Subject: Mini quadcopter toy drone for next year's range

Hello,

We supply own-label toys to a large retail chain, and we'd like you to design a palm-sized quadcopter for children flying indoors. We expect to sell 200,000 a year. The chain reopens our price every year, so the craft must cost no more than $7.00 ex works, without its handset.

It must fit a tray 120 mm square and 30 mm deep, ready to fly, and weigh under 30 g. The rating on the pack will be 3.7 V, 6 W average and 0.09 h (5.4 minutes) of flight per charge. At full throttle it should lift at least 1.5 times its own weight. It should hold its height by itself, and answer our 2.4 GHz handset from 15 m.

Light is what sells it. The whole body should glow, and the pilot must see at a glance which end is the nose. There is no camera.

Beginners crash. A flat wall must meet a fence before it meets a blade, and the craft should survive falls of 1 m onto a hard floor. Blades and fences will be sold as spares, so a parent must be able to change them without tools and without opening the body.

One press on the craft switches it on, and a press must also stop the rotors if the software hangs. The battery must be out of reach without a tool. Charging is by the micro-USB B lead that we already pack, with a plug shell of 6.85 x 1.8 mm, and the rotors must not start while it is plugged in. The toy has to pass EN 71-1 and EN 62115.

Please send us a design that we can take to tooling, and tell us plainly where it falls short.

Regards,
Purchasing, toys

## Design

**Lift, current and size**

1. **Mass and loads.** I budget 24 g: motors 7.0, cell 5.2, board 3.3, shells, lens and button 6.5, and 2.1 for guards, propellers, feet, screws and foam. Each rotor then carries 6 g in hover. Flight hardly loads the structure. At full throttle a rotor lifts 11 g, or 0.11 N, 8.4 mm outboard of the arm's waist. That is 0.9 N mm on a box about 5.1 mm square with 1 mm walls: 0.9 / 19 mm³ = 0.05 MPa. Falls and thumbs decide the walls.

2. **Propellers of 38 mm on a 50 mm square.** The tray would allow 45 mm propellers on a 57 mm square. At equal thrust, torque grows with diameter, so hover would need 0.26 x 45/38 = 0.31 mN m, and a 6 mm motor is rated at 0.30. With 38 mm the need is 0.26 mN m, and neighbouring blade circles stay 12 mm apart.

3. **Brushed coreless motors, direct drive.** Brushless motors would last longer, but each needs six power switches, 24 in all against five, one of them shared. Gearing would allow larger, slower blades, but adds four gear pairs and their bearings. The price aim decides against both. At 35,000 rpm a rotor needs about 0.5 mN m against a peak of 0.8, but that is above the continuous rating, so full throttle is for bursts. Two bushes inside each motor guide the shaft, and the lower one takes the thrust. The two diagonal pairs turn opposite ways, so their reaction torques cancel in hover.

4. **One 180 mAh cell.** The rating asks for 6 W x 0.09 h = 0.54 Wh, and the cell holds 3.7 x 0.18 = 0.67 Wh. At 30C it gives 5.4 A. Four motors at their 1.2 A peak and the electronics take 4.9 A.

**A glowing body that closes over its parts**

5. **Two clear shells, parted level at 14 mm.** A left and right split would need the cell, board and motors held while the halves close. With a level seam nearly everything drops into the lower shell from above. Both shells are clear ABS, 0.95 to 1 mm thick, so lamps on the board light the whole body. General-purpose polystyrene is clear and cheap, but breaks at about 2% strain, which the hooks in decision 7 reach.

6. **Cell low, board at the seam.** The cell bay leaves about 0.3 mm on each side of the largest pack. Between cell and board are 3.35 mm, filled by a 4 mm foam pad that yields if the pouch swells. The charge socket hangs 2.5 mm below the board, so a thin pad keeps its metal off the pouch. The 0.8 mm board rests on sleeves round the four screws, and ribs on the upper bosses hold it down. Its front notches pass the push of the charging plug to the front bosses. Eleven vents in the roof, before and behind the button, let warm air out. The belly is closed: slots would cool the pouch, but a pin could touch it through them.

7. **Screws at the body, hooks at the pods.** Four 1.4 x 4 screws from below keep the battery behind a tool. They stand 15 to 16 mm inboard of the motors, so two hooks beside each pod hold the seam there. Each is 1 mm thick, about 4.5 mm long and gives 0.3 mm: 1.5 x 1 x 0.3 / 4.5² = 2.2% strain. I allow for 3%, since so short a hook also strains its root. The tips stand 1.4 mm below the arm, where they can be pressed back.

8. **A lit eye on the nose.** A 12 mm lens marks the front. Its groove is trapped between the shells, so it needs no glue.

**Rotors that a parent can repair**

9. **Motor pods.** Each can stands on a shoulder, gripped by three crush ribs that measure 5.91 mm across against its 6 mm. The upper collar only slips over it, with a lip 0.2 mm above the can, so a long motor doesn't hold the shells apart.

10. **Open bows as fences.** A closed ring with the same reach is about 163 mm long; a bow and two spokes come to 82 mm. Neighbouring rings would also overlap. The bows lie below the blades and reach 52.5 mm from the craft's middle, where the blades reach 44 mm. An open band snaps round the motor can from outside, and a peg in a cradle stops it from turning. The guards are PA6, because the spokes are only 1.2 mm wide at the root and must bend in a crash.

11. **Pressed propellers.** These are polypropylene, which is light and bends when it hits something. Three flats in the bore measure 0.72 mm across and crush on the 0.8 mm shaft. The shaft meets the bore's floor with the hub 0.7 mm above the can. A pip under the clockwise blades and under their arms tells the two hands apart.

**Control, stop and wiring**

12. **Sensors and aerial.** A gyro steadies the craft and a barometer holds its height, under foam that shields it from draught. The aerial is a quarter wave, about 30 mm of stiff wire, standing clear of cell and copper.

13. **Stopping in hardware.** A press on the roof button pulls the controller's reset line low, whatever the software is doing, and resistors then turn the motor switches off. The charging lead holds the same line low. A motor switch that fails closed would still keep its motor running, so a fifth switch stands in the motors' common supply. The controller closes it only for flight, and a reset opens it. It adds a little to the price, and its 20 mΩ take 3.1 x 0.02 = 0.06 V at full throttle, under 2% of 3.7 V. That costs about 3% of the lift, which stays at 0.97 x 44 / 24 = 1.8 times the weight. The button has 0.4 mm of free play under the roof, so a lightly pressed roof doesn't work the switch.

14. **Leads.** Two 0.5 mm leads leave the bottom of each motor, rise in a duct 1.4 mm wide, cross the arm's ribs in slots, pass behind the screw sleeve and come up round the board's edge. They end in plugs, which avoids hand soldering and lets one motor be changed.

**Making it, 200,000 a year**

- Shells, lens, button: injection moulded clear ABS. The upper shell needs four slides for its hooks, the lens two for its groove. The lower shell is gated in the middle of its belly, where the mark is out of sight.
- Propellers: moulded PP, parted along the blade edges and gated on the axis, so both blades fill alike.
- Guards: moulded PA6. Feet: moulded TPE, lying on their side so that the barb is no undercut.
- Board: four-layer FR4, reflowed.
- Three foam pads: die cut.
- Bought: motors, cell, switch, charge socket, barometer, plugs and sockets, screws.

**Putting it together**

1. Push the feet into the lower shell.
2. Press in the motors and lay their leads.
3. Lay in the cell and stick on its two pads.
4. Set in the finished board and push in five plugs.
5. Stand the lens in the nose and the button on the switch.
6. Close the upper shell until it clicks, then drive the screws.
7. Snap on the guards and press on the propellers.

For service, guards pull outward and propellers pull up. To open the body, take off the propellers, remove the screws and press back the hooks.

**Checked against the request**

- Tray, 120 x 120 x 30 mm: met, 105 x 105 x 25 mm.
- Under 30 g: met on the budget, 24 g.
- 3.7 V: met, one cell.
- 6 W average: missed on present estimates. Hover takes 1.9 A x 3.7 V = 7.0 W. Full throttle takes 3.1 A and lifts 44 g, so each gram costs (3.1 - 1.9) / (44 - 24) = 0.06 A, and 6 W would need a craft of 24 - (1.9 - 6 / 3.7) / 0.06 = 19 g, out of reach with 12 g of motors and cell. May the pack give the power that we measure instead, about 7 W?
- 0.09 h of flight: to be tested. 0.18 Ah / 1.9 A = 0.095 h leaves only 5% in hand, and an aged cell will fall short. The fifth switch takes about 1% (1.9 x 0.02 / 3.7), and the stouter spokes will eat into the rest; if a new cell falls short too, it and its bay must grow. They must grow for the aged cell as well, unless the 0.09 h may stand for a new one: may it?
- Lift of 1.5 times the weight: to be tested; estimate 0.97 x 4 x 11 / 24 = 1.8, with the fifth switch's loss.
- Height hold and 15 m radio range: to be tested.
- Glowing body and visible nose: provided for; brightness to be tested.
- Wall meets the fence first: met, by about 8 mm with the craft level, and still with it tilted 40 degrees toward the wall. A narrow post between two guards, or anything hanging above them, can still touch a blade.
- Falls of 1 m: missed. Hard knocks will bend the slim spokes for good, and a bent bow may bare the blades. Spare guards don't mend that: the spokes must be thickened until they spring back after such a fall, with the bow still outside the blades. How thick that is must be found in drop trials, which the rest of the craft must pass too.
- Tool-free spares: to be tested. Both go on from outside without a tool, but the guard must be pushed on at its band, since its spokes would buckle, and the hand forces are not yet known.
- On by one press: met, the button turns on the controller's supply and the controller then holds it on.
- Stop by a press: met, by the reset line if the software hangs and by the fifth switch if a motor switch fails closed. The button stands in the roof's middle, its centre 50 / √2 - 19 = 16 mm from all four blade circles. Nearer the nose, where the roof has room for a taller switch, it would be only 11 mm from two of them.
- Battery behind a tool: met, by the four screws, and by the closed belly, which keeps pins off the pouch as well. The cell's warmth behind it, in flight and on charge, is to be tested.
- Charging lead, and no start while plugged in: met by the socket, whose throat of 6.9 x 1.85 mm takes the plug's shell of 6.85 x 1.8 mm, and the reset line.
- EN 71-1 and EN 62115: to be tested.
- $7.00: not costed. Brushed motors, direct drive, snap fits and plugged leads serve it, but the prices of all pieces, the board and the assembly must be added up before tooling.
- 200,000 a year: the moulded and die-cut pieces suit it.
- Seam at the pods: the hooks have 0.15 mm of room so that they click in, and the seam can open by as much there.

The model below still has the slim spokes. They hold up its release, as do the costing and your answers on the 6 W and the aged cell.

design.py (build123d, millimetres) builds the pieces and their assembly, and ends with product, the parts list, where each made piece names the folder of its shop programs. Its other words: bodies: what moves as one, the first standing still; joins: how the copies of a body hold; joints: a tree, each at 0 in the pose drawn; stops: copies that meet at the end of a range; cables: drawn only; order: each copy with the way it comes from, and how far; show: about six seconds of the product at work; yearly: how many are made in a year; spec: the ratings, loads, sizes and flows of such a product; drives: what moves each axis; balances: it walks, flies, swims or balances. Part 1 of 2:

FILE: design.py
"""Palm-sized toy quadcopter with a clear, lit shell. The nose points to +y."""

import functools
import math

from build123d import *


# ---- Layout. On an arm, u runs outward along it and w across it, to the left.
MOTOR_PITCH = 50
ARM_U = MOTOR_PITCH / math.sqrt(2)
ARM_ANGLES = (45, 135, 225, 315)  # front right, front left, rear left, rear right
FLANKS = (1, -1, 1, -1)  # the side of each arm, toward nose or tail, on which its leads pass the screw
BLADE_ANGLES = (133, 47, 133, 45)
SEAM = 14
WALL, ROOF_WALL = 0.95, 1
RIB = 0.9
DRAFT, RIB_DRAFT = 1, 0.6
FIT = 0.1  # play on each side between moulded pieces

# ---- Hull: the right half of its outline at the seam, each run from a middle line toward an arm
ARM_ROWS = [(21, 3.7), (23, 3.05), (25, 2.7), (27, 2.55), (29, 2.7), (31, 3.1), (33, 3.6), (35, 3.8)]  # u, half width
RIM_FRONT = [(0, 25), (3.6, 24.1), (6.2, 21.6), (7.7, 20.2), (10, 19.2), (12.8, 18.8)]
RIM_SIDE_FRONT = [(17.3, 0), (17.3, 4), (17.2, 8.5), (17.4, 11.8)]
RIM_SIDE_REAR = [(17.3, 0), (17.1, -4.5), (16.9, -8.3), (17.2, -11.3)]
RIM_TAIL = [(0, -16.2), (4.5, -16.2), (8.5, -16.4)]
ARM_RISE, ARM_DROP = 2.1, 3.0
DOME_RISE, DOME_R = 3.2, 19
HUMP_RISE, HUMP_Y, HUMP_LENGTH, HUMP_HALF = 5.6, 26, 25, 6.8
BOWL_DROP, BOWL_R, CHIN_DROP = 3.2, 20.5, 0.9
SHOULDER = 1.7  # how far in from the rim the skin turns over
RIM_LEAN = 0.05  # draft of the skin at the seam
NOSE_Y, NOSE_STOUTER = 21.5, 1.2  # the wall that holds the lens is so many times as thick as the skin

# ---- Roof oval, with its vents and the power button
OVAL_LENGTH, OVAL_WIDTH, OVAL_RISE, GROOVE_W, GROOVE_DEPTH, GROOVE_SLOPE = 26, 10.2, 0.35, 1.1, 0.4, 0.7
VENT_D, VENT_LENGTH, VENT_X = 1.2, 2.4, 2.5
VENTS = [(s * VENT_X, y) for s in (1, -1) for y in (8.7, 5.3, -3.7, -7.1)] + [(0, y) for y in (7, -5.4, -8.8)]  # before and behind the button
BUTTON_Y, BUTTON_D, BUTTON_TOP, BUTTON_PLAY = 0, 5, 22.2, 0.2  # in the roof's middle, equally far from all four blade circles
BUTTON_Z, BUTTON_FLANGE_D, BUTTON_FLANGE_T, BUTTON_LIFT = 19.1, 6.6, 0.7, 0.4  # the flange is thin, so that a tilted button clears the switch's body; the lift is free play under the roof, so that the roof never presses the switch
SWITCH_SIZE, SWITCH_BODY, SWITCH_HEIGHT, SWITCH_TRAVEL, PLUNGER_D = 4.5, 3, 5, 0.25, 2.3

# ---- Nose lens
LENS_Z, BEZEL_R, BEZEL_FRONT_R, BEZEL_DEPTH, LENS_R, LENS_DEPTH = 16.2, 6, 4.7, 1.7, 3.9, 2.1
BEZEL_RIB_W, BEZEL_RIB_RISE = 0.6, 0.25
LENS_NECK_R, LENS_FLANGE_R, LENS_GROOVE = 3.8, 4.4, 1.4

# ---- Motor, type 0614, and its pod
MOTOR_D, MOTOR_LENGTH, MOTOR_Z, SHAFT_D, SHAFT_OUT = 6, 14, 4.6, 0.8, 5
MOTOR_TOP = MOTOR_Z + MOTOR_LENGTH
LIP_Z = MOTOR_TOP + 2 * FIT  # so that a long can doesn't hold the shells apart
BORE_D, SEAT_D, SEAT_LENGTH, CRUSH_R = 6.15, 5.91, 2.8, 0.6  # three crush ribs in the leg grip the can; the collar only slips over it
COLLAR_R, COLLAR_TOP, COLLAR_RECESS, COLLAR_HOLE_R = 4.15, 20.1, 0.4, 2.1
POD_R, POD_END_R, POD_Z, POD_CHAMFER = 4, 2.5, 1.6, 1.5
DUCT_U, DUCT_W, DUCT_Z = 4, 1.4, 2.7  # the way of the motor leads, inboard of the can
LUG_R, LUG_U = 2.8, 7.6
FOOT_D = 3.8
FOOT_STEM_D, FOOT_BARB_D, FOOT_LAND, FOOT_BARB = 2.4, 3, 0.2, 1.1  # the barb is no wider than the hole's lead-in, so that a thumb pushes it through

# ---- Inside each arm: two cross ribs, and two hooks of the upper shell that catch under the floor beside the pod
ARM_RIBS_U = (27.5, 24)
LEAD_Z, LEAD_SLOT, LEAD_ASIDE, LEAD_SLANT = 13, 1.1, 0.65, 18  # the leads are pressed into a slot in each rib; the inner slot steers them aside
KEY_W, KEY_Z = 2.6, 13.4  # a tongue of the upper shell that bears on the outer rib, so that the halves bend as one
HOOK_U, HOOK_T, HOOK_W, HOOK_GAP = -5.45, 1, 1.05, 1.5  # its face from the motor's axis, its section, and the gap for the leads
CATCH_Z, HOOK_BARB, HOOK_NOSE, HOOK_PLAY = 10.6, 0.35, 1, 0.05  # the tips stand a little under the arm, for the length that they need to bend (3% strain)
HOOK_ROOM = 0.15  # between barb and ledge, so that a short hook still clicks in
MARK_D, MARK_RISE, MARK_U = 1.2, 0.2, 25.5  # a pip under the arms and the blades that turn clockwise

# ---- Guard: slim, so it bends in a crash, and is therefore nylon
BAND_R, BAND_TOP = 4.05, 15.9
BAND_BORE, BAND_WRAP = 5.91, 115  # the open band is pushed in from outside and snaps round the can
BAND_WINDOW_U = -1.9
PEG_D, PEG_U, PEG_HOLE_U, PEG_HOLE_D = 3.6, 6.3, 4.9, 1.4
SPOKE_U, SPOKE_W, SPOKE_Z, SPOKE_ANGLE, SPOKE_CLIMB = 1.8, 3.15, 15, 23, 5.7
SPOKE_ROWS = [(0, 1.2, 1.6), (1.8, 1.25, 1.9), (7, 1.4, 1.75), (14, 1.6, 1.4), (21, 1.75, 1.2), (22.6, 1.9, 1.2), (23.55, 2.8, 1.2)]  # along it, width, height
BOW_ROWS = [(0, 26.2, 16.8, 1.9, 1.3), (4.2, 25.9, 16.9, 1.7, 1.4), (8.4, 25, 17.1, 1.2, 1.6), (12.6, 23.6, 17.3, 0.95, 1.8), (16.8, 21.7, 17.3, 0.9, 1.9)]  # w, u, z, width, height

# ---- Propeller, measured from the underside of its hub
HUB_Z, HUB_D, HUB_SHOULDER, HUB_HEIGHT = 19.3, 3.1, 4.6, 5.7
DIMPLE_D, DIMPLE_DEPTH = 1, 0.15  # the gate lies in it, on the axis, so that both blades fill alike
HUB_BORE, HUB_GRIP = 0.9, 0.72  # three flats in the bore crush on the shaft
HUB_DEPTH = MOTOR_TOP + SHAFT_OUT - HUB_Z  # the shaft's end seats on the floor and keeps the hub off the can
BLADE_EDGE, BLADE_THICK = 0.55, 0.9  # so that they fill
BLADE_ROWS = [  # radius; trailing edge across, high; leading edge across, high; camber
    (0.7, -1.2, 3.3, 1.1, 4.2, 0.1), (2.1, -2.25, 2.9, 2, 4.6, 0.3), (4.1, -3, 2.6, 2.9, 4.9, 0.5), (6.3, -3.4, 2.5, 3.6, 5, 0.6),
    (8.5, -3.25, 2.8, 3.8, 5, 0.55), (11, -2.8, 3.3, 3.3, 5, 0.45), (14, -2.4, 3.8, 2.65, 4.9, 0.3), (16.5, -2.15, 4.15, 2.2, 4.8, 0.2),
    (17.9, -2, 4.35, 1.75, 4.7, 0.15), (18.6, -1.65, 4.45, 0.95, 4.65, 0.08), (19, -1, 4.5, -0.1, 4.55, 0.02)]

# ---- Screws, from below
BOSS_U, BOSS_W = (20, 20, 19.4, 19.4), 0.2  # each stands a little off its arm's middle, away from the leads
BOSS_D, BOSS_Z, PILOT_D, PILOT_TOP = 3, 12.6, 1.1, 16.25  # heights
SLEEVE_R = 2.4  # a sleeve of the lower shell fences each boss off from the leads and carries the board
SCREW_D, SCREW_LENGTH, SCREW_Z, HEAD_D, WELL_D = 1.4, 4, 11.7, 2.7, 3.1

# ---- Cell, type 502025, and its bay
CELL_W, CELL_L, CELL_T, CELL_Y, CELL_PLAY = 20.5, 27, 5.2, -0.5, 0.3  # the pack's largest size, over tape and protection circuit
BELLY_Z, BELLY_W, BELLY_R, BELLY_EDGE = 4.5, 25.5, 4.5, 2.1
BELLY_L = CELL_L + 2 * (CELL_PLAY + WALL)
CELL_Z = BELLY_Z + WALL
CELL_TOP = CELL_Z + CELL_T
BAY_RIBS_Y, BAY_RIB_TOP = (-6, 6), 10
CHEEKS_X, CHEEK_Y, CHEEK_Z = (7.9, 9.8, 11.7), 17.3, 7.6  # ribs each side of the nose
PAD_W, PAD_L, PAD_T, PAD_Y = 16, 20, 4, 1.5  # foam between cell and board, which leaves the pouch room to swell
SHIELD_W, SHIELD_L, SHIELD_T = 10, 4, 1  # foam between cell and charge socket

# ---- Board
BOARD_T, BOARD_HALF, BOARD_REAR, BOARD_FRONT, BOARD_TAB, BOARD_TAB_X = 0.8, 15.9, -15, 16.4, 17.4, 8.5
BOARD_TOP = SEAM + BOARD_T
BOARD_PINS, BOARD_PIN_D, BOARD_HOLE_D = [(13.8, 1.2), (-13.8, 1.2)], 1, 1.4  # the pins only place the board: the screw bosses take the plug's push
LEDGE_L = 2.5  # a rib on each boss holds the board down on the sleeve
NOTCH_W, NOTCH_DEPTH = 2.4, 1.2  # where the rear motors' leads come up through the board's edge
USB_W, USB_H, USB_L, USB_Y = 7.5, 2.5, 5.3, -15.9  # micro-USB B receptacle; USB_Y is its mouth
USB_FLARE, USB_FLARE_L, USB_PLAY = 0.3, 0.6, 0.2  # the flange round its mouth
SOCKET_SIDE, SOCKET_L, SOCKET_H, SOCKET_FLOOR, SOCKET_WALL, POLE_PITCH = 1.5, 4.5, 1.55, 0.3, 0.45, 1.2  # Pico-EZmate
FRONT_SOCKET, REAR_SOCKET, CELL_POLES = (6.5, 14), (7.3, -10.55), 4
BAROMETER, BAROMETER_H = (0, -11.2), 0.95
FOAM_W, FOAM_L, FOAM_T = 6, 5, 3  # it sticks to the board by its rim only, and leaves the sensor's port free
AERIAL = [(10.8, -5.7, BOARD_TOP), (9.5, -4.5, 17.1), (4.6, 0.2, 18.3), (4.4, 8.2, 19.3), (2.4, 18.4, 19.7)]  # from its hole in the board, under the roof into the nose
LEAD_D, CELL_LEAD_D = 0.5, 0.8

UP = (Align.CENTER, Align.CENTER, Align.MIN)
DOWN = (Align.CENTER, Align.CENTER, Align.MAX)


def polar(angle, u, w=0.0):
    """Plan position of a point u along the arm at that angle and w to its left."""
    c, s = math.cos(math.radians(angle)), math.sin(math.radians(angle))
    return u * c - w * s, u * s + w * c


def lean(height, angle=DRAFT):
    return height * math.tan(math.radians(angle))


PODS = [Location((*polar(a, ARM_U), 0), a) for a in ARM_ANGLES]
BOSSES = [polar(a, u, -flank * BOSS_W) for a, u, flank in zip(ARM_ANGLES, BOSS_U, FLANKS)]
SOCKETS = [Location((hand * x, y, BOARD_TOP), math.copysign(90, y)) for hand, (x, y) in ((1, FRONT_SOCKET), (-1, FRONT_SOCKET), (-1, REAR_SOCKET), (1, REAR_SOCKET))]
CELL_SOCKET = Location((0, FRONT_SOCKET[1], BOARD_TOP), 90)


# ---------------------------------------------------------------- outer forms
def crown(x, y, side):
    """Height of the roof above the seam (side 1) or depth of the bowl below it (side -1), before the shoulder rounds it."""
    r, ridge = math.hypot(x, y), math.exp(-abs(x / HUMP_HALF) ** 2.5)
    if side > 0:
        return ARM_RISE + DOME_RISE * math.exp(-((r / DOME_R) ** 4)) + HUMP_RISE * ridge * math.exp(-(((y - HUMP_Y) / HUMP_LENGTH) ** 2))
    return ARM_DROP + BOWL_DROP * math.exp(-((r / BOWL_R) ** 6)) + CHIN_DROP * ridge * math.exp(-(((y - HUMP_Y) / HUMP_HALF) ** 2))


def skin_line(rim, ridge, side, inset):
    """One line of the skin, from the rim over the shoulder to the ridge of an arm."""
    span = ridge - rim
    fullness = math.hypot(2 if side > 0 else 2.6, span.length / (SHOULDER - 0.4 * inset))

    def point(k):
        t = 1 - math.cos(k * math.pi / 24)
        rise = math.sqrt(1 - abs(1 - t) ** fullness)
        x, y, _ = rim + span * t + span.normalized() * (RIM_LEAN * ARM_DROP * rise * (1 - t))
        slope = math.hypot(crown(x + 0.05, y, side) - crown(x - 0.05, y, side), crown(x, y + 0.05, side) - crown(x, y - 0.05, side)) / 0.1
        return Vector(x, y, SEAM + side * rise * (crown(x, y, side) - inset * math.hypot(1, slope)))

    ends = [(point(0.1) - point(0)) * 10, (point(12) - point(11.9)) * 10]
    return Edge.make_spline([point(k) for k in range(13)], ends, parameters=list(range(13)), scale=False)


def rim_line(points, heading, angle, flank, first_u):
    """The outline from a middle line of the body along one flank (1 left, -1 right) of an arm."""
    arm = [polar(angle, u, flank * w) for u, w in ARM_ROWS if u >= first_u]
    return Edge.make_spline([Vector(p) for p in points + arm], [Vector(heading), Vector(polar(angle, 1))]), flank


@functools.cache
def hull(side, inset=0.0):
    """Body and arms above (1) or below (-1) the seam, one loft to each arm; an inset gives the room inside."""
    quarters = {45: (rim_line(RIM_FRONT, (1, 0), 45, 1, 25), rim_line(RIM_SIDE_FRONT, (0, 1), 45, -1, 23)),
                315: (rim_line(RIM_SIDE_REAR, (0, -1), 315, 1, 23), rim_line(RIM_TAIL, (1, 0), 315, -1, 21))}
    faces = []
    for angle, flanks in quarters.items():
        for hand in (1, -1):
            sections = []
            for s in (k / 22 for k in range(23)):
                rims = [line @ s + (line % s).cross(Vector(0, 0, flank * inset)) for line, flank in flanks]
                ridge = Vector(polar(angle, ARM_ROWS[-1][0] * s * (1.3 - 0.3 * s)))
                ridge, *rims = (Vector(hand * p.X, p.Y) for p in (ridge, *rims))
                sections.append(Wire([skin_line(p, ridge, side, inset) for p in rims]))
            sill = Edge.make_line(*(p + Vector(0, 0, SEAM) for p in rims))
            faces += [*Shell.make_loft(sections).faces(), Face(Wire([*sections[-1].edges(), sill]))]
    rim = [e for f in faces for e in f.edges() if all(abs((e @ t).Z - SEAM) < 1e-4 for t in (0, 0.5, 1))]
    nose = Plane((0, NOSE_Y - NOSE_STOUTER * inset, SEAM), (1, 0, 0), (0, 1, side * lean(1, RIB_DRAFT)))
    beyond = nose * Pos(-9, -15) * Solid.make_box(18, 30, 8)
    return Solid(Shell([*faces, Face(Wire(rim))])).cut(beyond).solid()


def oval(foot, head):
    """An upright body on the outline of the roof's oval. Where it passes the skin its side slopes from the inset foot to the inset head."""
    plan = Wire(SlotOverall(OVAL_LENGTH, OVAL_WIDTH, rotation=90, mode=Mode.PRIVATE).edges())
    spots = [(plan @ (k / 48), plan % (k / 48)) for k in range(48)]

    def ring(inset, height):
        points = [p + min(t.cross(Vector(0, 0, 1)), t.cross(Vector(0, 0, -1)), key=p.dot) * inset for p, t in spots]
        return Wire([Edge.make_spline([Vector(p.X, p.Y, height(p)) for p in points], periodic=True, parameters=list(range(49)))])

    skin = lambda p: SEAM + crown(p.X, p.Y, 1)
    return Solid.make_loft([ring(foot, lambda p: SEAM + 1), ring(foot, lambda p: skin(p) - 0.9), ring(head, lambda p: skin(p) + 0.9), ring(head, lambda p: SEAM + 12)], ruled=True)


@functools.cache
def belly(inset):
    """The box round the cell, under the bowl."""
    with BuildPart() as form:
        with BuildSketch(Plane.XY.offset(BELLY_Z + inset)):
            with Locations((0, CELL_Y)):
                RectangleRounded(BELLY_W - 2 * inset, BELLY_L - 2 * inset, BELLY_R - inset)
        extrude(amount=SEAM - BELLY_Z - inset - 2, taper=-DRAFT)
        fillet(faces().sort_by(Axis.Z)[0].edges(), BELLY_EDGE - inset)
    return form.part


@functools.cache
def pod(side):
    """The collar (side 1) or the leg (side -1) of one motor pod, solid. The leg has the guard's cradle toward +x and the lead duct toward -x."""
    with BuildPart() as form:
        with BuildSketch(Plane.XZ):
            if side > 0:
                Polygon((0, SEAM), (COLLAR_R, SEAM), (COLLAR_R - lean(COLLAR_TOP - SEAM, RIB_DRAFT), COLLAR_TOP), (0, COLLAR_TOP), align=None)
                fillet(vertices().group_by(Axis.Y)[-1].sort_by(Axis.X)[-1], 0.3)
            else:
                knee = POD_Z + POD_CHAMFER
                Polygon((0, POD_Z), (POD_END_R, POD_Z), (POD_R, knee), (POD_R + lean(SEAM - knee, RIB_DRAFT), SEAM), (0, SEAM), align=None)
                fillet(vertices().group_by(Axis.Y)[1], 1.2)
        revolve(axis=Axis.Z)
        if side < 0:
            with BuildSketch(Plane.YZ.offset(MOTOR_D / 3)):
                with BuildLine():
                    arch = ThreePointArc((-LUG_R, SEAM), (0, SEAM - LUG_R), (LUG_R, SEAM))
                    Line(arch @ 1, arch @ 0)
                make_face()
            extrude(amount=LUG_U - MOTOR_D / 3, dir=(1, 0, 0))
            chamfer(faces().sort_by(Axis.X)[-1].edges().filter_by(GeomType.CIRCLE), 0.25)
            with BuildPart() as duct:
                with BuildSketch(Plane.XY.offset(DUCT_Z - RIB)):
                    with Locations((-(DUCT_U + RIB) / 2, 0)):
                        RectangleRounded(DUCT_U + RIB, DUCT_W + 2 * RIB, 1.3)
                extrude(amount=SEAM - ARM_DROP + 0.75 - (DUCT_Z - RIB), taper=-RIB_DRAFT)  # up into the floor of the arm
                fillet(duct.faces().sort_by(Axis.Z)[0].edges(), 1.1)
    return form.part


@functools.cache
def lens_opening(play=0.0):
    """The arch of the nose wall that holds the lens's neck, with square shoulders on the seam."""
    with BuildSketch(mode=Mode.PRIVATE) as arch:
        Circle(LENS_NECK_R + play)
        Trapezoid(2 * (LENS_NECK_R + play + lean(LENS_Z - SEAM)), LENS_Z - SEAM, 90 - DRAFT, align=(Align.CENTER, Align.MAX))
    return arch.sketch


@functools.cache
def nose_window():
    with BuildPart() as form:
        extrude(Plane((0, NOSE_Y + 1, LENS_Z), (1, 0, 0), (0, -1, 0)) * lens_opening(FIT), amount=3)
    return form.part


@functools.cache
def charge_window(side):
    """Room for the charge socket and its flange in the tail of the upper (1) or the lower shell (-1)."""
    room, length = USB_FLARE + USB_PLAY, 3
    with BuildPart() as form:
        with BuildSketch(Plane.XY.offset(SEAM + room if side > 0 else SEAM - USB_H - room)):
            with Locations((0, USB_Y + 0.6)):
                Rectangle(USB_W + 2 * room, length)
        extrude(amount=-room if side > 0 else USB_H + room, taper=-3 * DRAFT)
    return form.part


@functools.cache
def head_wells():
    with BuildPart() as form:
        with BuildSketch(Plane.XY.offset(SCREW_Z)):
            with Locations(*BOSSES):
                Circle(WELL_D / 2)
        extrude(amount=BELLY_Z - SCREW_Z, taper=-DRAFT)
    return form.part


@functools.cache
def hooks():
    """The two hooks of one arm, about the motor's axis, with their barbs toward it."""
    back, shoulder, tip, top = HOOK_U - HOOK_T, CATCH_Z - HOOK_ROOM, CATCH_Z - HOOK_NOSE, SEAM + ARM_RISE
    with BuildPart() as form:
        with BuildSketch(Plane.XY.offset(tip)):
            with Locations((HOOK_U, 0)), GridLocations(0, HOOK_GAP + HOOK_W, 1, 2):
                Rectangle(3 * HOOK_T, HOOK_W - 2 * lean(SEAM - tip, RIB_DRAFT))
        extrude(amount=top - tip, taper=-RIB_DRAFT)
        with BuildSketch(Plane.XZ):
            Polygon((back, top), (back + lean(top - tip, RIB_DRAFT), tip), (HOOK_U - 0.1, tip), (HOOK_U + HOOK_BARB, shoulder - 0.2), (HOOK_U + HOOK_BARB, shoulder),
                    (HOOK_U, shoulder), (HOOK_U, top), align=None)
        extrude(amount=HOOK_GAP + HOOK_W, both=True, mode=Mode.INTERSECT)
    return form.part


@functools.cache
def cheeks():
    """The ribs each side of the nose, from the belly up into the bowl."""
    with BuildPart() as form:
        for x in (s * x for x in CHEEKS_X for s in (1, -1)):
            with BuildSketch(Plane.YZ.offset(x)):
                Polygon((CELL_Y + CELL_L / 2 - 2, CHEEK_Z), (CHEEK_Y - 1.8, CHEEK_Z), (CHEEK_Y - 0.1, CHEEK_Z + 1.7), (CHEEK_Y, SEAM - 1.5), (CELL_Y + CELL_L / 2 - 2, SEAM - 1.5), align=None)
            extrude(amount=RIB / 2, both=True)
    return form.part


# ---------------------------------------------------------------- pieces
@functools.cache
def make_upper_shell():
    collar, hook_pair, windows = pod(1), hooks(), [nose_window(), charge_window(1)]
    panel = hull(1, -OVAL_RISE) & oval(GROOVE_W - GROOVE_SLOPE, GROOVE_W + GROOVE_SLOPE)
    groove = oval(GROOVE_SLOPE, -GROOVE_SLOPE) - hull(1, GROOVE_DEPTH)
    backing = (oval(-0.6, -0.7) - oval(GROOVE_W + 0.4, GROOVE_W + 0.5)) - hull(1, ROOF_WALL + GROOVE_DEPTH)
    room = hull(1, ROOF_WALL) - backing
    with BuildPart() as inside:  # bosses, ribs, hooks and the ring that keeps the button in, up into the wall
        with BuildSketch(Plane.XY.offset(BOSS_Z)):
            with Locations(*BOSSES):
                Circle(BOSS_D / 2)
        extrude(amount=6, taper=-RIB_DRAFT)
        chamfer(edges().filter_by(GeomType.CIRCLE).group_by(Axis.Z)[0], 0.2)
        with BuildSketch(Plane.XY.offset(BOARD_TOP)):
            with Locations(*[Location(p, a) for p, a in zip(BOSSES, ARM_ANGLES)]):
                Rectangle(LEDGE_L, RIB, align=(Align.MAX, Align.CENTER))
        extrude(amount=4, taper=-RIB_DRAFT)
        with BuildSketch(Plane.XY.offset(SEAM)):
            with PolarLocations(ARM_RIBS_U[0] - (ROOF_WALL + FIT) / 2, 4, ARM_ANGLES[0]):
                Rectangle(ROOF_WALL, 6)
        extrude(amount=3)
        with BuildSketch(Plane.XY.offset(SEAM)):
            with PolarLocations(ARM_RIBS_U[0] - (ROOF_WALL + FIT) / 2, 4, ARM_ANGLES[0]):
                Rectangle(ROOF_WALL, KEY_W)
        extrude(amount=KEY_Z - SEAM, taper=DRAFT)
        with Locations(*PODS):
            add(hook_pair)
        with BuildSketch(Plane.XY.offset(BUTTON_Z + BUTTON_LIFT)):
            with Locations((0, BUTTON_Y)):
                Circle(BUTTON_D / 2 + BUTTON_PLAY + WALL + FIT)
        extrude(amount=3, taper=-DRAFT)
        add(hull(1, 2 * WALL / 3).fuse(Solid.make_cylinder(ARM_U + 2, SEAM)), mode=Mode.INTERSECT)
    with BuildPart() as shell:
        add(hull(1))
        add(groove, mode=Mode.SUBTRACT)
        add(panel)
        with Locations(*PODS):
            add(collar)
        add(room, mode=Mode.SUBTRACT)
        add(inside.part)
        # Motor caps: lead-in, bore, retaining lip and the recess round the propeller's hub
        with BuildPart(mode=Mode.PRIVATE) as cap:
            with BuildSketch(Plane.XZ):
                bore, floor = BORE_D / 2, COLLAR_TOP - COLLAR_RECESS
                Polygon((0, SEAM), (bore + 0.3, SEAM), (bore + lean(LIP_Z - SEAM, RIB_DRAFT), SEAM + 0.3), (bore, LIP_Z),
                        (COLLAR_HOLE_R, LIP_Z), (COLLAR_HOLE_R, floor), (bore, floor), (bore + 0.2, COLLAR_TOP), (0, COLLAR_TOP), align=None)
            revolve(axis=Axis.Z)
            with Locations((BAND_WINDOW_U, 0, SEAM)):  # window for the guard's band
                Box(LUG_U, 3 * COLLAR_R, BAND_TOP + FIT - SEAM, align=(Align.MIN, Align.CENTER, Align.MIN))
        with Locations(*PODS):
            add(cap.part, mode=Mode.SUBTRACT)
        # The button's hole and the vents
        with BuildSketch(Plane.XY.offset(SEAM + 2)):
            with Locations((0, BUTTON_Y)):
                Circle(BUTTON_D / 2 + BUTTON_PLAY)
            with Locations(*VENTS):
                add(teardrop())
        extrude(amount=10, mode=Mode.SUBTRACT)
        # Pilot holes with their lead-ins, the arch for the lens and the notch over the charge socket
        with Locations(*[Plane((*p, BOSS_Z), z_dir=(0, 0, -1)) for p in BOSSES]):
            CounterSinkHole(PILOT_D / 2, SCREW_D / 2 + 0.1, PILOT_TOP - BOSS_Z, 90)
        add(windows, mode=Mode.SUBTRACT)
    return shell.part


def teardrop():
    r = VENT_D / 2
    with BuildSketch(mode=Mode.PRIVATE) as drop:
        with BuildLine():
            front = ThreePointArc((-r, 0), (0, r), (r, 0))
            right = TangentArc(front @ 1, (0.2, r - VENT_LENGTH + 0.15), tangent=(0, -1))
            left = TangentArc(front @ 0, (-0.2, r - VENT_LENGTH + 0.15), tangent=(0, -1))
            TangentArc(right @ 1, left @ 1, tangent=right % 1)
        make_face()
    return drop.sketch


@functools.cache
def make_lower_shell():
    leg, fins, boxes = pod(-1), cheeks(), (belly(0), belly(WALL), belly(WALL / 2))
    cuts = [nose_window(), charge_window(-1), head_wells()]
    outer_rib, inner_rib = ARM_RIBS_U[0] + RIB / 2, ARM_RIBS_U[1]
    with BuildPart() as inside:  # screw wells and their sleeves, board posts and ribs, down into the wall
        with BuildSketch(Plane.XY.offset(BOSS_Z)):
            with Locations(*BOSSES):
                Circle(WELL_D / 2 + RIB)
        extrude(amount=-5, taper=-DRAFT)
        with BuildSketch(Plane.XY.offset(SEAM)):
            with Locations(*BOSSES):
                Circle(SLEEVE_R)
        extrude(amount=BOSS_Z - SEAM, taper=-DRAFT)
        with BuildSketch(Plane.XY.offset(SEAM)):
            with Locations(*BOARD_PINS):
                Circle(BOARD_HOLE_D / 2 + 0.3)
        extrude(amount=-7, taper=-DRAFT)
        with BuildSketch(Plane.XY.offset(BAY_RIB_TOP)):
            with Locations(*[(s * (CELL_W / 2 + CELL_PLAY + 3), y) for s in (1, -1) for y in BAY_RIBS_Y]):
                Rectangle(6, RIB)
        extrude(amount=BELLY_Z - BAY_RIB_TOP, taper=-RIB_DRAFT)
        with BuildSketch(Plane.XY.offset(SEAM)):
            for u in (outer_rib, inner_rib):
                with PolarLocations(u, 4, ARM_ANGLES[0]):
                    Rectangle(RIB, 7)
        extrude(amount=-4, taper=-RIB_DRAFT)
        with BuildSketch(Plane.XY.offset(LEAD_Z - LEAD_D)):
            with PolarLocations(outer_rib, 4, ARM_ANGLES[0]):
                Rectangle(2 * RIB, LEAD_SLOT)
            with Locations(*[Location(polar(a, inner_rib, flank * LEAD_ASIDE), a - flank * LEAD_SLANT) for a, flank in zip(ARM_ANGLES, FLANKS)]):
                Rectangle(1.7 * RIB, LEAD_SLOT)
        extrude(amount=2, mode=Mode.SUBTRACT)
        add(hull(-1, WALL / 2).fuse(boxes[2]), mode=Mode.INTERSECT)
    with BuildPart() as shell:
        add([hull(-1), boxes[0], fins])
        with BuildSketch(Plane.XY.offset(CATCH_Z)):  # the ledge that the hooks catch under
            with Locations(*PODS), Locations((HOOK_U + HOOK_PLAY - 0.2, 0)):
                Rectangle(2.4, HOOK_GAP + 2 * HOOK_W, align=(Align.MIN, Align.CENTER))
        extrude(amount=SEAM - ARM_DROP + WALL - CATCH_Z)
        with Locations(*[(*polar(a, MARK_U), SEAM - crown(*polar(a, MARK_U), -1) - MARK_RISE) for a in ARM_ANGLES[1::2]]):
            Cone(MARK_D / 2, MARK_D / 2 + 0.1, 3 * MARK_RISE, align=UP)
        add([hull(-1, WALL), boxes[1]], mode=Mode.SUBTRACT)
        add(inside.part)
        with Locations(*PODS):
            add(leg)
        with BuildPart(mode=Mode.PRIVATE) as seat:
            with BuildSketch(Plane.XZ):  # hole for the foot, room for the leads, shoulder, bore and lead-in
                bore, floor = BORE_D / 2, POD_Z + RIB
                Polygon((0, POD_Z), (FOOT_STEM_D / 2 + 0.3, POD_Z), (FOOT_STEM_D / 2, POD_Z + 0.3), (FOOT_STEM_D / 2, floor), (2, floor), (2.5, floor + 0.6), (2.55, MOTOR_Z), (bore, MOTOR_Z),
                        (bore + lean(SEAM - MOTOR_Z, RIB_DRAFT), SEAM - 0.3), (bore + 0.3, SEAM), (0, SEAM), align=None)
            revolve(axis=Axis.Z)
            with Locations((0, 0, MOTOR_Z)), PolarLocations(SEAT_D / 2 + CRUSH_R, 3):  # they run on as guides, which steady the can up to the seam
                Cylinder(CRUSH_R, SEAT_LENGTH, align=UP, mode=Mode.SUBTRACT)
                with Locations((0, 0, SEAT_LENGTH)):
                    Cone(CRUSH_R, CRUSH_R - 0.1, SEAM - MOTOR_Z - SEAT_LENGTH - 1.4, align=UP, mode=Mode.SUBTRACT)
                with Locations((0, 0, SEAM - MOTOR_Z - 1.4)):
                    Cone(CRUSH_R - 0.1, CRUSH_R / 2, 0.8, align=UP, mode=Mode.SUBTRACT)
            with BuildPart() as duct:
                with BuildSketch(Plane.XY.offset(DUCT_Z)):
                    with Locations((-DUCT_U / 2, 0)):
                        RectangleRounded(DUCT_U, DUCT_W, 0.4)
                extrude(amount=SEAM - DUCT_Z, taper=-RIB_DRAFT)
                fillet(duct.faces().sort_by(Axis.Z)[0].edges(), 0.3)
            with BuildSketch(Plane.XY.offset(SEAM - ARM_DROP + WALL + 0.2)):  # from the duct into the arm
                with Locations((-DUCT_U, 0)):
                    Rectangle(2.4, DUCT_W + 0.3)
            extrude(amount=ARM_DROP, taper=-DRAFT)
            with BuildSketch(Plane.YZ):  # seat for the guard's peg
                with Locations((0, SEAM)):
                    Circle(PEG_D / 2 + FIT)
            extrude(amount=LUG_U)
            with BuildSketch(Plane.XY.offset(CATCH_Z)):  # slots for the hooks, with room for them to give
                with Locations((HOOK_U + HOOK_PLAY, 0)), GridLocations(0, HOOK_GAP + HOOK_W, 1, 2):
                    Rectangle(HOOK_T + HOOK_BARB + HOOK_PLAY, HOOK_W + 2 * FIT, align=(Align.MAX, Align.CENTER))
            extrude(amount=SEAM - CATCH_Z)
        with Locations(*PODS):
            add(seat.part, mode=Mode.SUBTRACT)
        # Pins for the board
        with BuildPart(mode=Mode.PRIVATE) as pin:
            Cylinder(BOARD_PIN_D / 2, BOARD_T + 0.6, align=UP)
            chamfer(pin.edges().group_by(Axis.Z)[-1], 0.2)
        with Locations(*[(*p, SEAM) for p in BOARD_PINS]):
            add(pin.part)
        # Sockets for the upper bosses, screw holes and windows; the belly stays closed, so that no pin reaches the cell
        with Locations(*[(*p, SEAM) for p in BOSSES]):
            CounterBoreHole(SCREW_D / 2 + 0.1, BOSS_D / 2 + FIT, SEAM - BOSS_Z, 3)
        add(cuts, mode=Mode.SUBTRACT)
    return shell.part


@functools.cache
def make_lens():
    """The dummy lens of the nose, looking along +y from the back of its bezel."""
    neck, back = lens_opening(), -LENS_GROOVE - RIB
    with BuildPart() as lens:
        with BuildSketch(Plane.XY):
            with BuildLine():
                Polyline((LENS_R, BEZEL_DEPTH - 0.4), (LENS_R + 0.2, BEZEL_DEPTH), (BEZEL_FRONT_R, BEZEL_DEPTH), (BEZEL_R - 0.02, 0.5), (BEZEL_R, 0), (0, 0), (0, LENS_DEPTH))
                TangentArc((0, LENS_DEPTH), (LENS_R, BEZEL_DEPTH - 0.4), tangent=(1, 0))
            make_face()
        revolve(axis=Axis.Y)
        for turn in range(30, 360, 60):  # six ribs on the bezel
            with BuildSketch(Plane.XY.rotated((0, turn, 0))):
                ridge = BEZEL_DEPTH + BEZEL_RIB_RISE
                Polygon((LENS_R + 0.25, 0.2), (BEZEL_R - 0.1, 0.2), (BEZEL_R - 0.1, 0.6 + BEZEL_RIB_RISE), (BEZEL_FRONT_R, ridge), (LENS_R + 0.35, ridge), align=None)
            extrude(amount=BEZEL_RIB_W / 2, both=True)
        extrude(Plane.XZ * neck, amount=LENS_GROOVE)
        with BuildSketch(Plane.XZ.offset(LENS_GROOVE)):
            Circle(LENS_FLANGE_R)
        extrude(amount=RIB)
        with BuildSketch(Plane.XY):
            with BuildLine():
                hollow, top = LENS_NECK_R - WALL, LENS_DEPTH - 1.1
                Polyline((hollow - 0.05, top - 0.45), (hollow, back), (0, back), (0, top))
                TangentArc((0, top), (hollow - 0.05, top - 0.45), tangent=(1, 0))
            make_face()
            fillet(vertices().sort_by(Axis.X)[-2], WALL / 2)
        revolve(axis=Axis.Y, mode=Mode.SUBTRACT)
    return lens.part


@functools.cache
def make_button():
    """Stands on z = 0 with the top of its flange."""
    top, r = BUTTON_TOP - BUTTON_Z, BUTTON_D / 2
    with BuildPart() as button:
        with BuildSketch(Plane.XZ):
            ceiling, bore = BOARD_TOP + SWITCH_HEIGHT - BUTTON_Z, PLUNGER_D / 2 + BUTTON_PLAY
            Polygon((0, ceiling), (bore, ceiling), (bore, 0.3 - BUTTON_FLANGE_T), (bore + 0.3, -BUTTON_FLANGE_T), (BUTTON_FLANGE_D / 2, -BUTTON_FLANGE_T), (BUTTON_FLANGE_D / 2, 0), (r, 0),
                    (r - lean(top), top), (1.5, top), (1.2, top - 0.3), (0, top - 0.3), align=None)
            fillet(vertices().group_by(Axis.Y)[-1].sort_by(Axis.X)[-1], 0.5)
        revolve(axis=Axis.Z)
    return button.part


def blade_rows():
    """BLADE_ROWS with three more on a smooth curve between each two: a loft through few sections ripples."""
    rows = BLADE_ROWS
    for _ in range(2):
        padded = [[3 * a - 3 * b + c for a, b, c in zip(*rows[:3])], *rows, [3 * a - 3 * b + c for a, b, c in zip(*rows[:-4:-1])]]
        between = [[(9 * (b + c) - a - d) / 16 for a, b, c, d in zip(*padded[k:k + 4])] for k in range(len(rows) - 1)]
        rows = [row for pair in zip(rows, between) for row in pair] + [rows[-1]]
    return rows


def blade_points(row, lift=0.0, bulge=0.0):
    """Trailing edge, middle and leading edge of one blade section, raised by lift at the edges and by bulge in the middle."""
    r, y0, z0, y1, z1, camber = row
    return [(r, y0, z0 + lift), (r, (y0 + y1) / 2, (z0 + z1) / 2 + camber + bulge), (r, y1, z1 + lift)]


@functools.cache
def make_propeller_b():
    """Lifts when it turns anticlockwise, seen from above."""
    sections = []
    for row in blade_rows():
        thick = BLADE_EDGE + (BLADE_THICK - BLADE_EDGE) * math.tanh((row[3] - row[1]) / 2.5)
        above, below = (blade_points(row, s * BLADE_EDGE / 2, s * thick / 2) for s in (1, -1))
        sections.append(Wire([Edge.make_spline([Vector(p) for p in above], parameters=[0, 1, 2]), Edge.make_line(above[2], below[2]),
                              Edge.make_spline([Vector(p) for p in below[::-1]], parameters=[0, 1, 2]), Edge.make_line(below[0], above[0])]))
    with BuildPart() as propeller:
        with BuildSketch(Plane.XZ):
            with BuildLine():
                r = HUB_D / 2
                Polyline((r - 0.05, HUB_SHOULDER), (r, HUB_SHOULDER - 1.2), (r - 0.05, 0), (0, 0), (0, HUB_HEIGHT), (0.6, HUB_HEIGHT))
                TangentArc((0.6, HUB_HEIGHT), (r - 0.3, HUB_SHOULDER + 0.3), tangent=(1, -0.2))
                Line((r - 0.3, HUB_SHOULDER + 0.3), (r - 0.05, HUB_SHOULDER))
            make_face()
        revolve(axis=Axis.Z)
        with PolarLocations(0, 2):
            add(Solid.make_loft(sections))
        with BuildSketch():
            Circle(HUB_BORE / 2)
            RegularPolygon(HUB_GRIP / 2, 3, major_radius=False, mode=Mode.INTERSECT)
        extrude(amount=HUB_DEPTH, mode=Mode.SUBTRACT)
        Cone(HUB_BORE / 2 + 0.25, HUB_GRIP / 2 - 0.05, 0.4, align=UP, mode=Mode.SUBTRACT)
        with Locations((0, 0, HUB_HEIGHT)):
            Cone(DIMPLE_D / 3, DIMPLE_D / 2, DIMPLE_DEPTH, align=DOWN, mode=Mode.SUBTRACT)
    return propeller.part


@functools.cache
def make_propeller_a():
    """Lifts when it turns clockwise."""
    other = make_propeller_b()
    with BuildPart() as propeller:
        mirror(other, about=Plane.XZ)
        r, y, z = blade_points(BLADE_ROWS[3])[1]
        with PolarLocations(0, 2), Locations((r, -y, z - BLADE_THICK / 2 - MARK_RISE)):
            Cone(MARK_D / 2, MARK_D / 2 + 0.1, MARK_RISE + BLADE_THICK / 2, align=UP)
    return propeller.part


@functools.cache
def make_guard():
    """About the motor's axis, at its height above the floor, pointing outboard along +x."""
    with BuildPart() as guard:
        for w, u, z, width, height in [(-w, *rest) for w, *rest in BOW_ROWS[:0:-1]] + BOW_ROWS:
            with BuildSketch(Plane((u, w, z), (1, 0, 0), (0, -1, 0))):
                add(oval_section(width, height))
        loft()
        for flank in (1, -1):
            for along, width, height in SPOKE_ROWS:
                u, w = polar(flank * SPOKE_ANGLE, along)
                centre = (SPOKE_U + u, flank * SPOKE_W + w, SPOKE_Z + lean(along, SPOKE_CLIMB))
                with BuildSketch(Plane(centre, polar(flank * SPOKE_ANGLE, 0, 1), polar(flank * SPOKE_ANGLE, 1))):
                    add(oval_section(width, height))
            loft(ruled=True)
        with BuildSketch(Plane.XY.offset(SEAM)):  # the band round the motor
            Circle(BAND_R)
            Polygon((0, 0), polar(BAND_WRAP, 9), (-9, 0), polar(-BAND_WRAP, 9), align=None, mode=Mode.SUBTRACT)
        extrude(amount=BAND_TOP - SEAM)
        with BuildPart() as peg:
            with BuildSketch(Plane.YZ):
                with Locations((0, SEAM)):
                    Circle(PEG_D / 2)
            extrude(amount=PEG_U)
            fillet(peg.faces().sort_by(Axis.X)[-1].edges(), 0.3)
        with Locations((0, 0, BAND_TOP)):
            Hole(BAND_BORE / 2, 5)
        with Locations((PEG_HOLE_U, 0, BAND_TOP)):
            Hole(PEG_HOLE_D / 2, 5)
    return guard.part


def oval_section(width, height):
    """An ellipse that starts at its bottom, however it lies, so that a loft of them doesn't twist."""
    circle = Edge.make_circle(1).rotate(Axis.Z, -90).transform_geometry(Matrix([[width / 2, 0, 0, 0], [0, height / 2, 0, 0], [0, 0, 1, 0], [0, 0, 0, 1]]))
    return Face(Wire([circle]))


@functools.cache
def make_foot():
    neck = POD_Z + RIB
    with BuildPart() as foot:
        with BuildSketch(Plane.XZ):  # stem and barb
            Polygon((0, 0), (FOOT_D / 2 - 0.1, 0), (FOOT_D / 2, POD_Z), (FOOT_STEM_D / 2, POD_Z), (FOOT_STEM_D / 2, neck), (FOOT_BARB_D / 2, neck),
                    (FOOT_BARB_D / 2, neck + FOOT_LAND), (FOOT_STEM_D / 2 - 0.2, neck + FOOT_BARB), (0, neck + FOOT_BARB), align=None)
            fillet(vertices().group_by(Axis.Y)[0].sort_by(Axis.X)[-1], 0.6)
        revolve(axis=Axis.Z)
    return foot.part


@functools.cache
def make_board():
    (front_x, front_y), (rear_x, rear_y) = BOSSES[0], BOSSES[3]
    notch = BOSS_D / 2 + 0.2
    with BuildPart() as board:
        with BuildSketch():
            with BuildLine():
                Polyline((0, BOARD_REAR), (rear_x - notch, BOARD_REAR), (rear_x - notch, rear_y))
                RadiusArc((rear_x - notch, rear_y), (rear_x, rear_y + notch), notch)
                side = ThreePointArc((BOARD_HALF - 0.5, rear_y + notch), (BOARD_HALF, 2), (BOARD_HALF - 0.2, front_y - notch))
                Line((rear_x, rear_y + notch), side @ 0)
                Line(side @ 1, (front_x, front_y - notch))
                ThreePointArc((front_x, front_y - notch), (front_x - notch, front_y), (front_x - 0.8, front_y + 1.5))
                Polyline((front_x - 0.8, front_y + 1.5), (front_x - 0.8, BOARD_TAB), (BOARD_TAB_X, BOARD_TAB))
                RadiusArc((BOARD_TAB_X, BOARD_TAB), (BOARD_TAB_X - 1, BOARD_FRONT), BOARD_TAB - BOARD_FRONT)
                Line((BOARD_TAB_X - 1, BOARD_FRONT), (0, BOARD_FRONT))
                mirror(about=Plane.YZ)
            make_face()
            with Locations(*BOARD_PINS):
                Circle(BOARD_HOLE_D / 2, mode=Mode.SUBTRACT)
            with Locations((REAR_SOCKET[0], BOARD_REAR), (-REAR_SOCKET[0], BOARD_REAR)):
                RectangleRounded(NOTCH_W, 2 * NOTCH_DEPTH, 0.6, mode=Mode.SUBTRACT)
        extrude(amount=BOARD_T, dir=(0, 0, 1))
    return board.part


def make_cell_pad():
    with BuildPart() as pad:
        with BuildSketch():
            RectangleRounded(PAD_W, PAD_L, 1.5)
        extrude(amount=PAD_T)
    return pad.part


def make_socket_pad():
    with BuildPart() as pad:
        with BuildSketch():
            RectangleRounded(SHIELD_W, SHIELD_L, 1)
        extrude(amount=SHIELD_T)
    return pad.part


def make_barometer_foam():
    with BuildPart() as foam:
        with BuildSketch():
            RectangleRounded(FOAM_W, FOAM_L, 1)
        extrude(amount=FOAM_T)
    return foam.part


# ---------------------------------------------------------------- bought parts
def make_motor_case():
    """Can, brush cap, tubular magnet and the two bushes in it. The inside is"""
    r, bush, top = MOTOR_D / 2, SHAFT_D / 2 + 0.02, MOTOR_LENGTH
    with BuildPart() as case:
        with BuildSketch(Plane.XZ):
            Polygon((0, 0), (r - 0.2, 0), (r, 0.2), (r, 1.8), (r - 0.15, 1.95), (r, 2.1), (r, top - 0.3), (r - 0.3, top), (bush, top), (bush, top - 1.5), (0.7, top - 1.5), (0.7, 5.2), (bush, 5.2),
                    (bush, 4), (2.05, 4), (2.05, top - 0.8), (r - 0.3, top - 0.8), (r - 0.3, 2.4), (0.8, 2.4), (0.8, 1), (0, 1), align=None)
        revolve(axis=Axis.Z)
    return case.part


def make_motor_rotor():
    """Shaft, commutator and the cup of copper wire. The inside is"""
    r, tip = SHAFT_D / 2, MOTOR_LENGTH + SHAFT_OUT
    with BuildPart() as rotor:
        with BuildSketch(Plane.XZ):
            Polygon((0, 1.05), (0.6, 1.05), (0.6, 2.9), (2.55, 2.9), (2.55, 12.5), (2.2, 12.5), (2.2, 3.9), (r, 3.9), (r, tip - 0.1), (r - 0.1, tip), (0, tip), align=None)
        revolve(axis=Axis.Z)
    return rotor.part


def make_cell():
    with BuildPart() as cell:
        with BuildSketch():
            RectangleRounded(CELL_W, CELL_L, 2)
        extrude(amount=CELL_T)
        fillet(edges().group_by(Axis.Z)[0] + edges().group_by(Axis.Z)[-1], 1.2)
    return cell.part


def make_screw():
    with BuildPart() as screw:
        with BuildSketch(Plane.XZ):
            Polygon((0, -SCREW_LENGTH), (0.15, -SCREW_LENGTH), (SCREW_D / 2, 1.1 - SCREW_LENGTH), (SCREW_D / 2, 0), (HEAD_D / 2, 0), (HEAD_D / 2, 0.65), (0.95, 1.15), (0, 1.15), align=None)
        revolve(axis=Axis.Z)
        with Locations((0, 0, 1.15)):
            Box(1.5, 0.35, 0.6, align=DOWN, mode=Mode.SUBTRACT)
            Box(0.35, 1.5, 0.6, align=DOWN, mode=Mode.SUBTRACT)
    return screw.part


def make_switch_body():
    with BuildPart() as body:
        Box(SWITCH_SIZE, SWITCH_SIZE, SWITCH_BODY, align=UP)
        with Locations((0, 0, 1.5 - SWITCH_TRAVEL)):
            Cylinder(PLUNGER_D / 2 + 0.45, 1 + SWITCH_TRAVEL, align=UP, mode=Mode.SUBTRACT)
            Cylinder(PLUNGER_D / 2 + 0.05, SWITCH_BODY, align=UP, mode=Mode.SUBTRACT)
    return body.part


def make_switch_plunger():
    with BuildPart() as plunger:
        with Locations((0, 0, 1.5)):
            Cylinder(PLUNGER_D / 2 + 0.4, 1, align=UP)
            Cylinder(PLUNGER_D / 2, SWITCH_HEIGHT - 1.5, align=UP)
    return plunger.part


def make_charge_socket():
    """Micro-USB B with a flange, hanging from z = 0 with its mouth at y = 0: it takes the plug's 6.85 x 1.8 shell."""
    def section(y, width, height):
        w, h = width / 2, height / 2
        with BuildSketch(Plane((0, y, -USB_H / 2), (1, 0, 0), (0, -1, 0)), mode=Mode.PRIVATE) as shape:
            Polygon((-w, -h), (w, -h), (w, h - 0.8), (w - 0.8, h), (0.8 - w, h), (-w, h - 0.8), align=None)
        return shape.sketch

    with BuildPart() as socket:
        loft([section(0, USB_W + 2 * USB_FLARE, USB_H + 2 * USB_FLARE), section(USB_FLARE_L, USB_W, USB_H), section(USB_L, USB_W, USB_H)], ruled=True)
        loft([section(0, USB_W, USB_H), section(USB_FLARE_L, 6.9, 1.85), section(3.6, 6.9, 1.85)], ruled=True, mode=Mode.SUBTRACT)
        with Locations((0, 2.3, -USB_H / 2 - 0.3)):
            Box(5, 2.8, 0.6)
    return socket.part


def make_barometer():
    with BuildPart() as sensor:
        Box(2.5, 2, BAROMETER_H, align=UP)
    return sensor.part


def socket_width(poles):
    return (poles - 1) * POLE_PITCH + 2 * SOCKET_SIDE


def plug_plan(poles, play):
    """Outline of a plug, its wires toward +x. One corner is cut off as a key."""
    back, front, half = 2 * SOCKET_WALL - SOCKET_L / 2 - play, SOCKET_L / 2 + play, socket_width(poles) / 2 - SOCKET_WALL + play
    waist = [(front - 0.9, half), (front - 0.6, half - 0.3), (front, half - 0.3)]
    return Face(Wire.make_polygon([(back, -half), *[(x, -y) for x, y in waist], *waist[::-1], (back + 0.7, half), (back, half - 0.7)]))


def make_lead_socket(poles=2):
    with BuildPart() as socket:
        Box(SOCKET_L, socket_width(poles), SOCKET_H, align=UP)
        extrude(Pos(0, 0, SOCKET_FLOOR) * plug_plan(poles, 0), amount=SOCKET_H, dir=(0, 0, 1), mode=Mode.SUBTRACT)
    return socket.part


def make_lead_plug(poles=2):
    with BuildPart() as plug:
        extrude(Pos(0, 0, SOCKET_FLOOR) * plug_plan(poles, 0.015), amount=SOCKET_H - SOCKET_FLOOR, dir=(0, 0, 1))
    return plug.part


def make_cell_socket():
    return make_lead_socket(CELL_POLES)


def make_cell_plug():
    return make_lead_plug(CELL_POLES)

if __name__ == "__main__":
    guard, foot, screw, case, rotor = make_guard(), make_foot(), make_screw(), make_motor_case(), make_motor_rotor()
    socket, plug = make_lead_socket(), make_lead_plug()
    hubs = [Location((*polar(a, ARM_U), HUB_Z), turn) for a, turn in zip(ARM_ANGLES, BLADE_ANGLES)]
    assembly = Compound(children=[
        Location((0, 0, 0)) * make_lower_shell(),  # Lower shell-1
        Location((0, 0, 0)) * make_upper_shell(),  # Upper shell-1
        Location((0, NOSE_Y + FIT, LENS_Z)) * make_lens(),  # Lens-1
        Location((0, BUTTON_Y, BUTTON_Z)) * make_button(),  # Button-1
        *[place * make_propeller_a() for place in hubs[1::2]],  # Propeller A
        *[place * make_propeller_b() for place in hubs[0::2]],  # Propeller B
        *[place * guard for place in PODS],  # Guard
        *[place * foot for place in PODS],  # Foot
        *[place * Pos(0, 0, MOTOR_Z) * case for place in PODS[0::2]],  # Motor case
        *[place * Pos(0, 0, MOTOR_Z) * rotor for place in PODS[0::2]],  # Motor rotor
        *[place * Pos(0, 0, MOTOR_Z) * case for place in PODS[1::2]],  # Motor case CW
        *[place * Pos(0, 0, MOTOR_Z) * rotor for place in PODS[1::2]],  # Motor rotor CW
        Location((0, 0, SEAM)) * make_board(),  # Board-1
        Location((0, CELL_Y, CELL_Z)) * make_cell(),  # Cell-1
        Location((0, PAD_Y, CELL_TOP)) * make_cell_pad(),  # Cell pad-1
        Location((0, CELL_Y - (CELL_L - SHIELD_L) / 2, CELL_TOP)) * make_socket_pad(),  # Socket pad-1
        Location((*BAROMETER, BOARD_TOP)) * make_barometer(),  # Barometer-1
        Location((*BAROMETER, BOARD_TOP)) * make_barometer_foam(),  # Barometer foam-1
        Location((0, BUTTON_Y, BOARD_TOP)) * make_switch_body(),  # Switch body-1
        Location((0, BUTTON_Y, BOARD_TOP)) * make_switch_plunger(),  # Switch plunger-1
        Location((0, USB_Y, SEAM)) * make_charge_socket(),  # Charge socket-1
        *[place * socket for place in SOCKETS],  # Lead socket
        *[place * plug for place in SOCKETS],  # Lead plug
        CELL_SOCKET * make_cell_socket(),  # Cell socket-1
        CELL_SOCKET * make_cell_plug(),  # Cell plug-1
        *[Location((*p, SCREW_Z), (180, 0, 0)) * screw for p in BOSSES],  # Screw
    ])


# ---------------------------------------------------------------- product
def motor_lead(k, lane):
    """From the brush cap up the duct, through the slots of both ribs, down the groove behind the screw's sleeve, under the board and up round its edge to the plug.
    In the groove the lead of lane 1 lies on that of lane -1."""
    angle, flank, bend, half = ARM_ANGLES[k], FLANKS[k], 3.1 * LEAD_D, 0.55 * LEAD_D
    x, y, _ = SOCKETS[k].position
    hand, end = math.copysign(1, x), math.copysign(1, y)
    duct, w, top = ARM_U - DUCT_U + 0.5, lane * half, BOARD_TOP + 0.9
    loop_u, loop_z = polar(-25, bend)
    passing = 50 if end > 0 else 70  # where it meets the sleeve, from the arm's line
    groove_u, groove_w = polar(passing, SLEEVE_R + 0.32)
    arm = [(duct + bend + loop_u, w, MOTOR_Z, (loop_z, 0, -loop_u)), (duct + bend, w, MOTOR_Z - loop_z - bend, (-1, 0, 0)), (duct, w, MOTOR_Z - loop_z, (0, 0, 1)),
           (duct, w, LEAD_Z - bend, (0, 0, 1)), (duct - bend, w, LEAD_Z, (-1, 0, 0)), (ARM_RIBS_U[0] - RIB, w, LEAD_Z, (-1, 0, 0)),
           (ARM_RIBS_U[1], LEAD_ASIDE + 0.7 * w, LEAD_Z + 0.15 + 0.8 * w, (*polar(180 - LEAD_SLANT, 1), 0.05)),
           (BOSS_U[k] + groove_u, groove_w - BOSS_W, LEAD_Z + 0.25 + w, (*polar(passing + 90, 1), -0.1))]
    pole, mouth, low = x + hand * lane * POLE_PITCH / 2, y + end * SOCKET_L / 2, top - 2 * bend - half - 0.3 + w
    turn = mouth + end * bend
    board = [([pole + hand * bend, turn, low], [-hand, 0, 0]), ([pole, turn, low + bend], [0, 0, 1]), ([pole, turn, top - bend], [0, 0, 1]), ([pole, mouth, top], [0, -end, 0])]
    return ([["frame", [*polar(angle, u, flank * across), z], [*polar(angle, du, flank * dw), dz]] for u, across, z, (du, dw, dz) in arm]
            + [["frame", at, way] for at, way in board])


def cell_lead(pole):
    """From the protection circuit at the cell's front, up round the edge of the board to the plug."""
    x, y, top, bend = ((CELL_POLES - 1) / 2 - pole) * POLE_PITCH, FRONT_SOCKET[1] + SOCKET_L / 2, BOARD_TOP + 0.9, 3.1 * CELL_LEAD_D
    run, rise = polar(20, bend)
    return [["frame", [x, CELL_Y + CELL_L / 2, CELL_TOP - 1.1], [0, run, rise]], ["frame", [x, y + rise, top - bend - run], [0, run, rise]],
            ["frame", [x, y + bend, top - bend], [0, 0, 1]], ["frame", [x, y, top], [0, -1, 0]]]


def aerial():
    """A quarter wave, 30 mm, of solid wire that keeps its form: it stands up from the board, away from cell and copper, and ends beyond the board's edge."""
    points = [Vector(p) for p in AERIAL]
    ways = [Vector(0, 0, 1), *(b - a for a, b in zip(points[1:], points[2:])), points[-1] - points[-2]]
    return [["frame", list(p), list(way.normalized())] for p, way in zip(points, ways)]


ROTORS = ("front right", "front left", "rear left", "rear right")
PROPELLERS = ("Propeller B-1", "Propeller A-1", "Propeller B-2", "Propeller A-2")
LEAD_COLOURS = (("white", "black"), ("red", "blue")) * 2
CASES = ("Motor case-1", "Motor case CW-1", "Motor case-2", "Motor case CW-2")
ARMATURES = ("Motor rotor-1", "Motor rotor CW-1", "Motor rotor-2", "Motor rotor CW-2")
FOUR = (1, 2, 3, 4)
MOTOR = "coreless brushed motor 0614 anticlockwise, white and black leads, 3.7 V 2.8 W"
MOTOR_CW = "coreless brushed motor 0614 clockwise, red and blue leads, 3.7 V 2.8 W"
SWITCH = "tactile switch PTS647, 4.5 x 4.5 x 5, 1.8 N, 12 V 50 mA"
BLUE = "#2530c8 plastic"

product = {
    "name": "Mini quadcopter toy drone",
    "yearly": 200000,
    "pieces": {
        "Lower shell": {"folder": "lower_shell", "material": "ABS", "finish": "clear"},
        "Upper shell": {"folder": "upper_shell", "material": "ABS", "finish": "clear"},
        "Lens": {"folder": "lens", "material": "ABS", "finish": "clear"},
        "Button": {"folder": "button", "material": "ABS", "finish": "clear"},
        "Propeller A": {"folder": "propeller_a", "material": "PP", "finish": BLUE},
        "Propeller B": {"folder": "propeller_b", "material": "PP", "finish": BLUE},
        "Guard": {"folder": "guard", "material": "PA6", "finish": BLUE},
        "Foot": {"folder": "foot", "material": "TPE", "finish": "black rubber"},
        "Board": {"folder": "board", "material": "FR4", "finish": "#d8343a plastic"},
        "Cell pad": {"folder": "cell_pad", "material": "foam", "finish": "dark grey foam"},
        "Barometer foam": {"folder": "barometer_foam", "material": "foam", "finish": "dark grey foam"},
        "Socket pad": {"folder": "socket_pad", "material": "foam", "finish": "dark grey foam"},
        # With plus on its white or red lead, each motor turns the way that its name says, seen from above.
        "Motor case": {"bought": MOTOR, "material": "steel", "finish": "nickel", "grams": 1.4},
        "Motor rotor": {"bought": MOTOR, "material": "steel", "finish": "steel", "grams": 0.35},
        "Motor case CW": {"bought": MOTOR_CW, "material": "steel", "finish": "nickel", "grams": 1.4},
        "Motor rotor CW": {"bought": MOTOR_CW, "material": "steel", "finish": "steel", "grams": 0.35},
        # The cell's own protection circuit reads its thermistor, so only its two poles come out, on two leads each.
        "Cell": {"bought": "LiPo pouch cell 502025, 3.7 V 180 mAh 30C, with protection circuit and thermistor", "material": "aluminium", "finish": "aluminium", "grams": 5.2},
        "Barometer": {"bought": "barometer BMP280, 3 V", "material": "steel", "finish": "steel", "grams": 0.01},
        "Switch body": {"bought": SWITCH, "material": "PA6", "finish": "black plastic", "grams": 0.12},
        "Switch plunger": {"bought": SWITCH, "material": "PA6", "finish": "light grey plastic", "grams": 0.04},
        "Charge socket": {"bought": "micro-USB B receptacle with flange, 5 V 1.8 A", "material": "steel", "finish": "nickel", "grams": 0.2},
        "Lead socket": {"bought": "Pico-EZmate header, 2 poles, 3 A", "material": "PA6", "finish": "white plastic", "grams": 0.03},
        "Lead plug": {"bought": "Pico-EZmate plug, 2 poles, 3 A", "material": "PA6", "finish": "white plastic", "grams": 0.02},
        "Cell socket": {"bought": "Pico-EZmate header, 4 contacts in two pairs, 6 A", "material": "PA6", "finish": "white plastic", "grams": 0.05},
        "Cell plug": {"bought": "Pico-EZmate plug, 4 contacts in two pairs, 6 A", "material": "PA6", "finish": "white plastic", "grams": 0.04},
        "Screw": {"bought": "TAPPING 1.4x4"},
    },
    "bodies": {"frame": ["Lower shell-1"],
               **{f"{name} rotor": [armature, blades] for name, armature, blades in zip(ROTORS, ARMATURES, PROPELLERS)},
               "button": ["Switch plunger-1", "Button-1"]},  # the button only lies on the plunger, captive under the roof
    "joins": [*[[case, "Lower shell-1", "press"] for case in CASES],
              ["Upper shell-1", "Lower shell-1", "snap"],
              *[[f"Guard-{k}", case, "snap"] for k, case in zip(FOUR, CASES)],
              *[[blades, armature, "press"] for blades, armature in zip(PROPELLERS, ARMATURES)],
              *[[f"Foot-{k}", "Lower shell-1", "snap"] for k in FOUR],
              *[[f"Lead socket-{k}", "Board-1", "solder"] for k in FOUR],
              *[[f"Lead plug-{k}", f"Lead socket-{k}", "press"] for k in FOUR],
              ["Cell plug-1", "Cell socket-1", "press"],  # the plugs click into friction locks
              *[[part, "Board-1", "solder"] for part in ("Cell socket-1", "Barometer-1", "Switch body-1", "Charge socket-1")],
              ["Cell pad-1", "Cell-1", "glue"], ["Socket pad-1", "Cell-1", "glue"], ["Barometer foam-1", "Board-1", "glue"]],
    "joints": [*[{"name": name, "type": "hinge", "on": "frame", "moves": f"{name} rotor", "at": [*polar(a, ARM_U), MOTOR_TOP], "axis": [0, 0, 1]} for name, a in zip(ROTORS, ARM_ANGLES)],
               {"name": "power", "type": "slide", "on": "frame", "moves": "button", "at": [0, BUTTON_Y, BOARD_TOP + SWITCH_BODY], "axis": [0, 0, -1], "range": [0, SWITCH_TRAVEL]}],
    # The switch's own dome brings the button back.
    "stops": [{"joint": "power", "at": end, "between": ["Switch plunger-1", "Switch body-1"]} for end in (0, SWITCH_TRAVEL)],
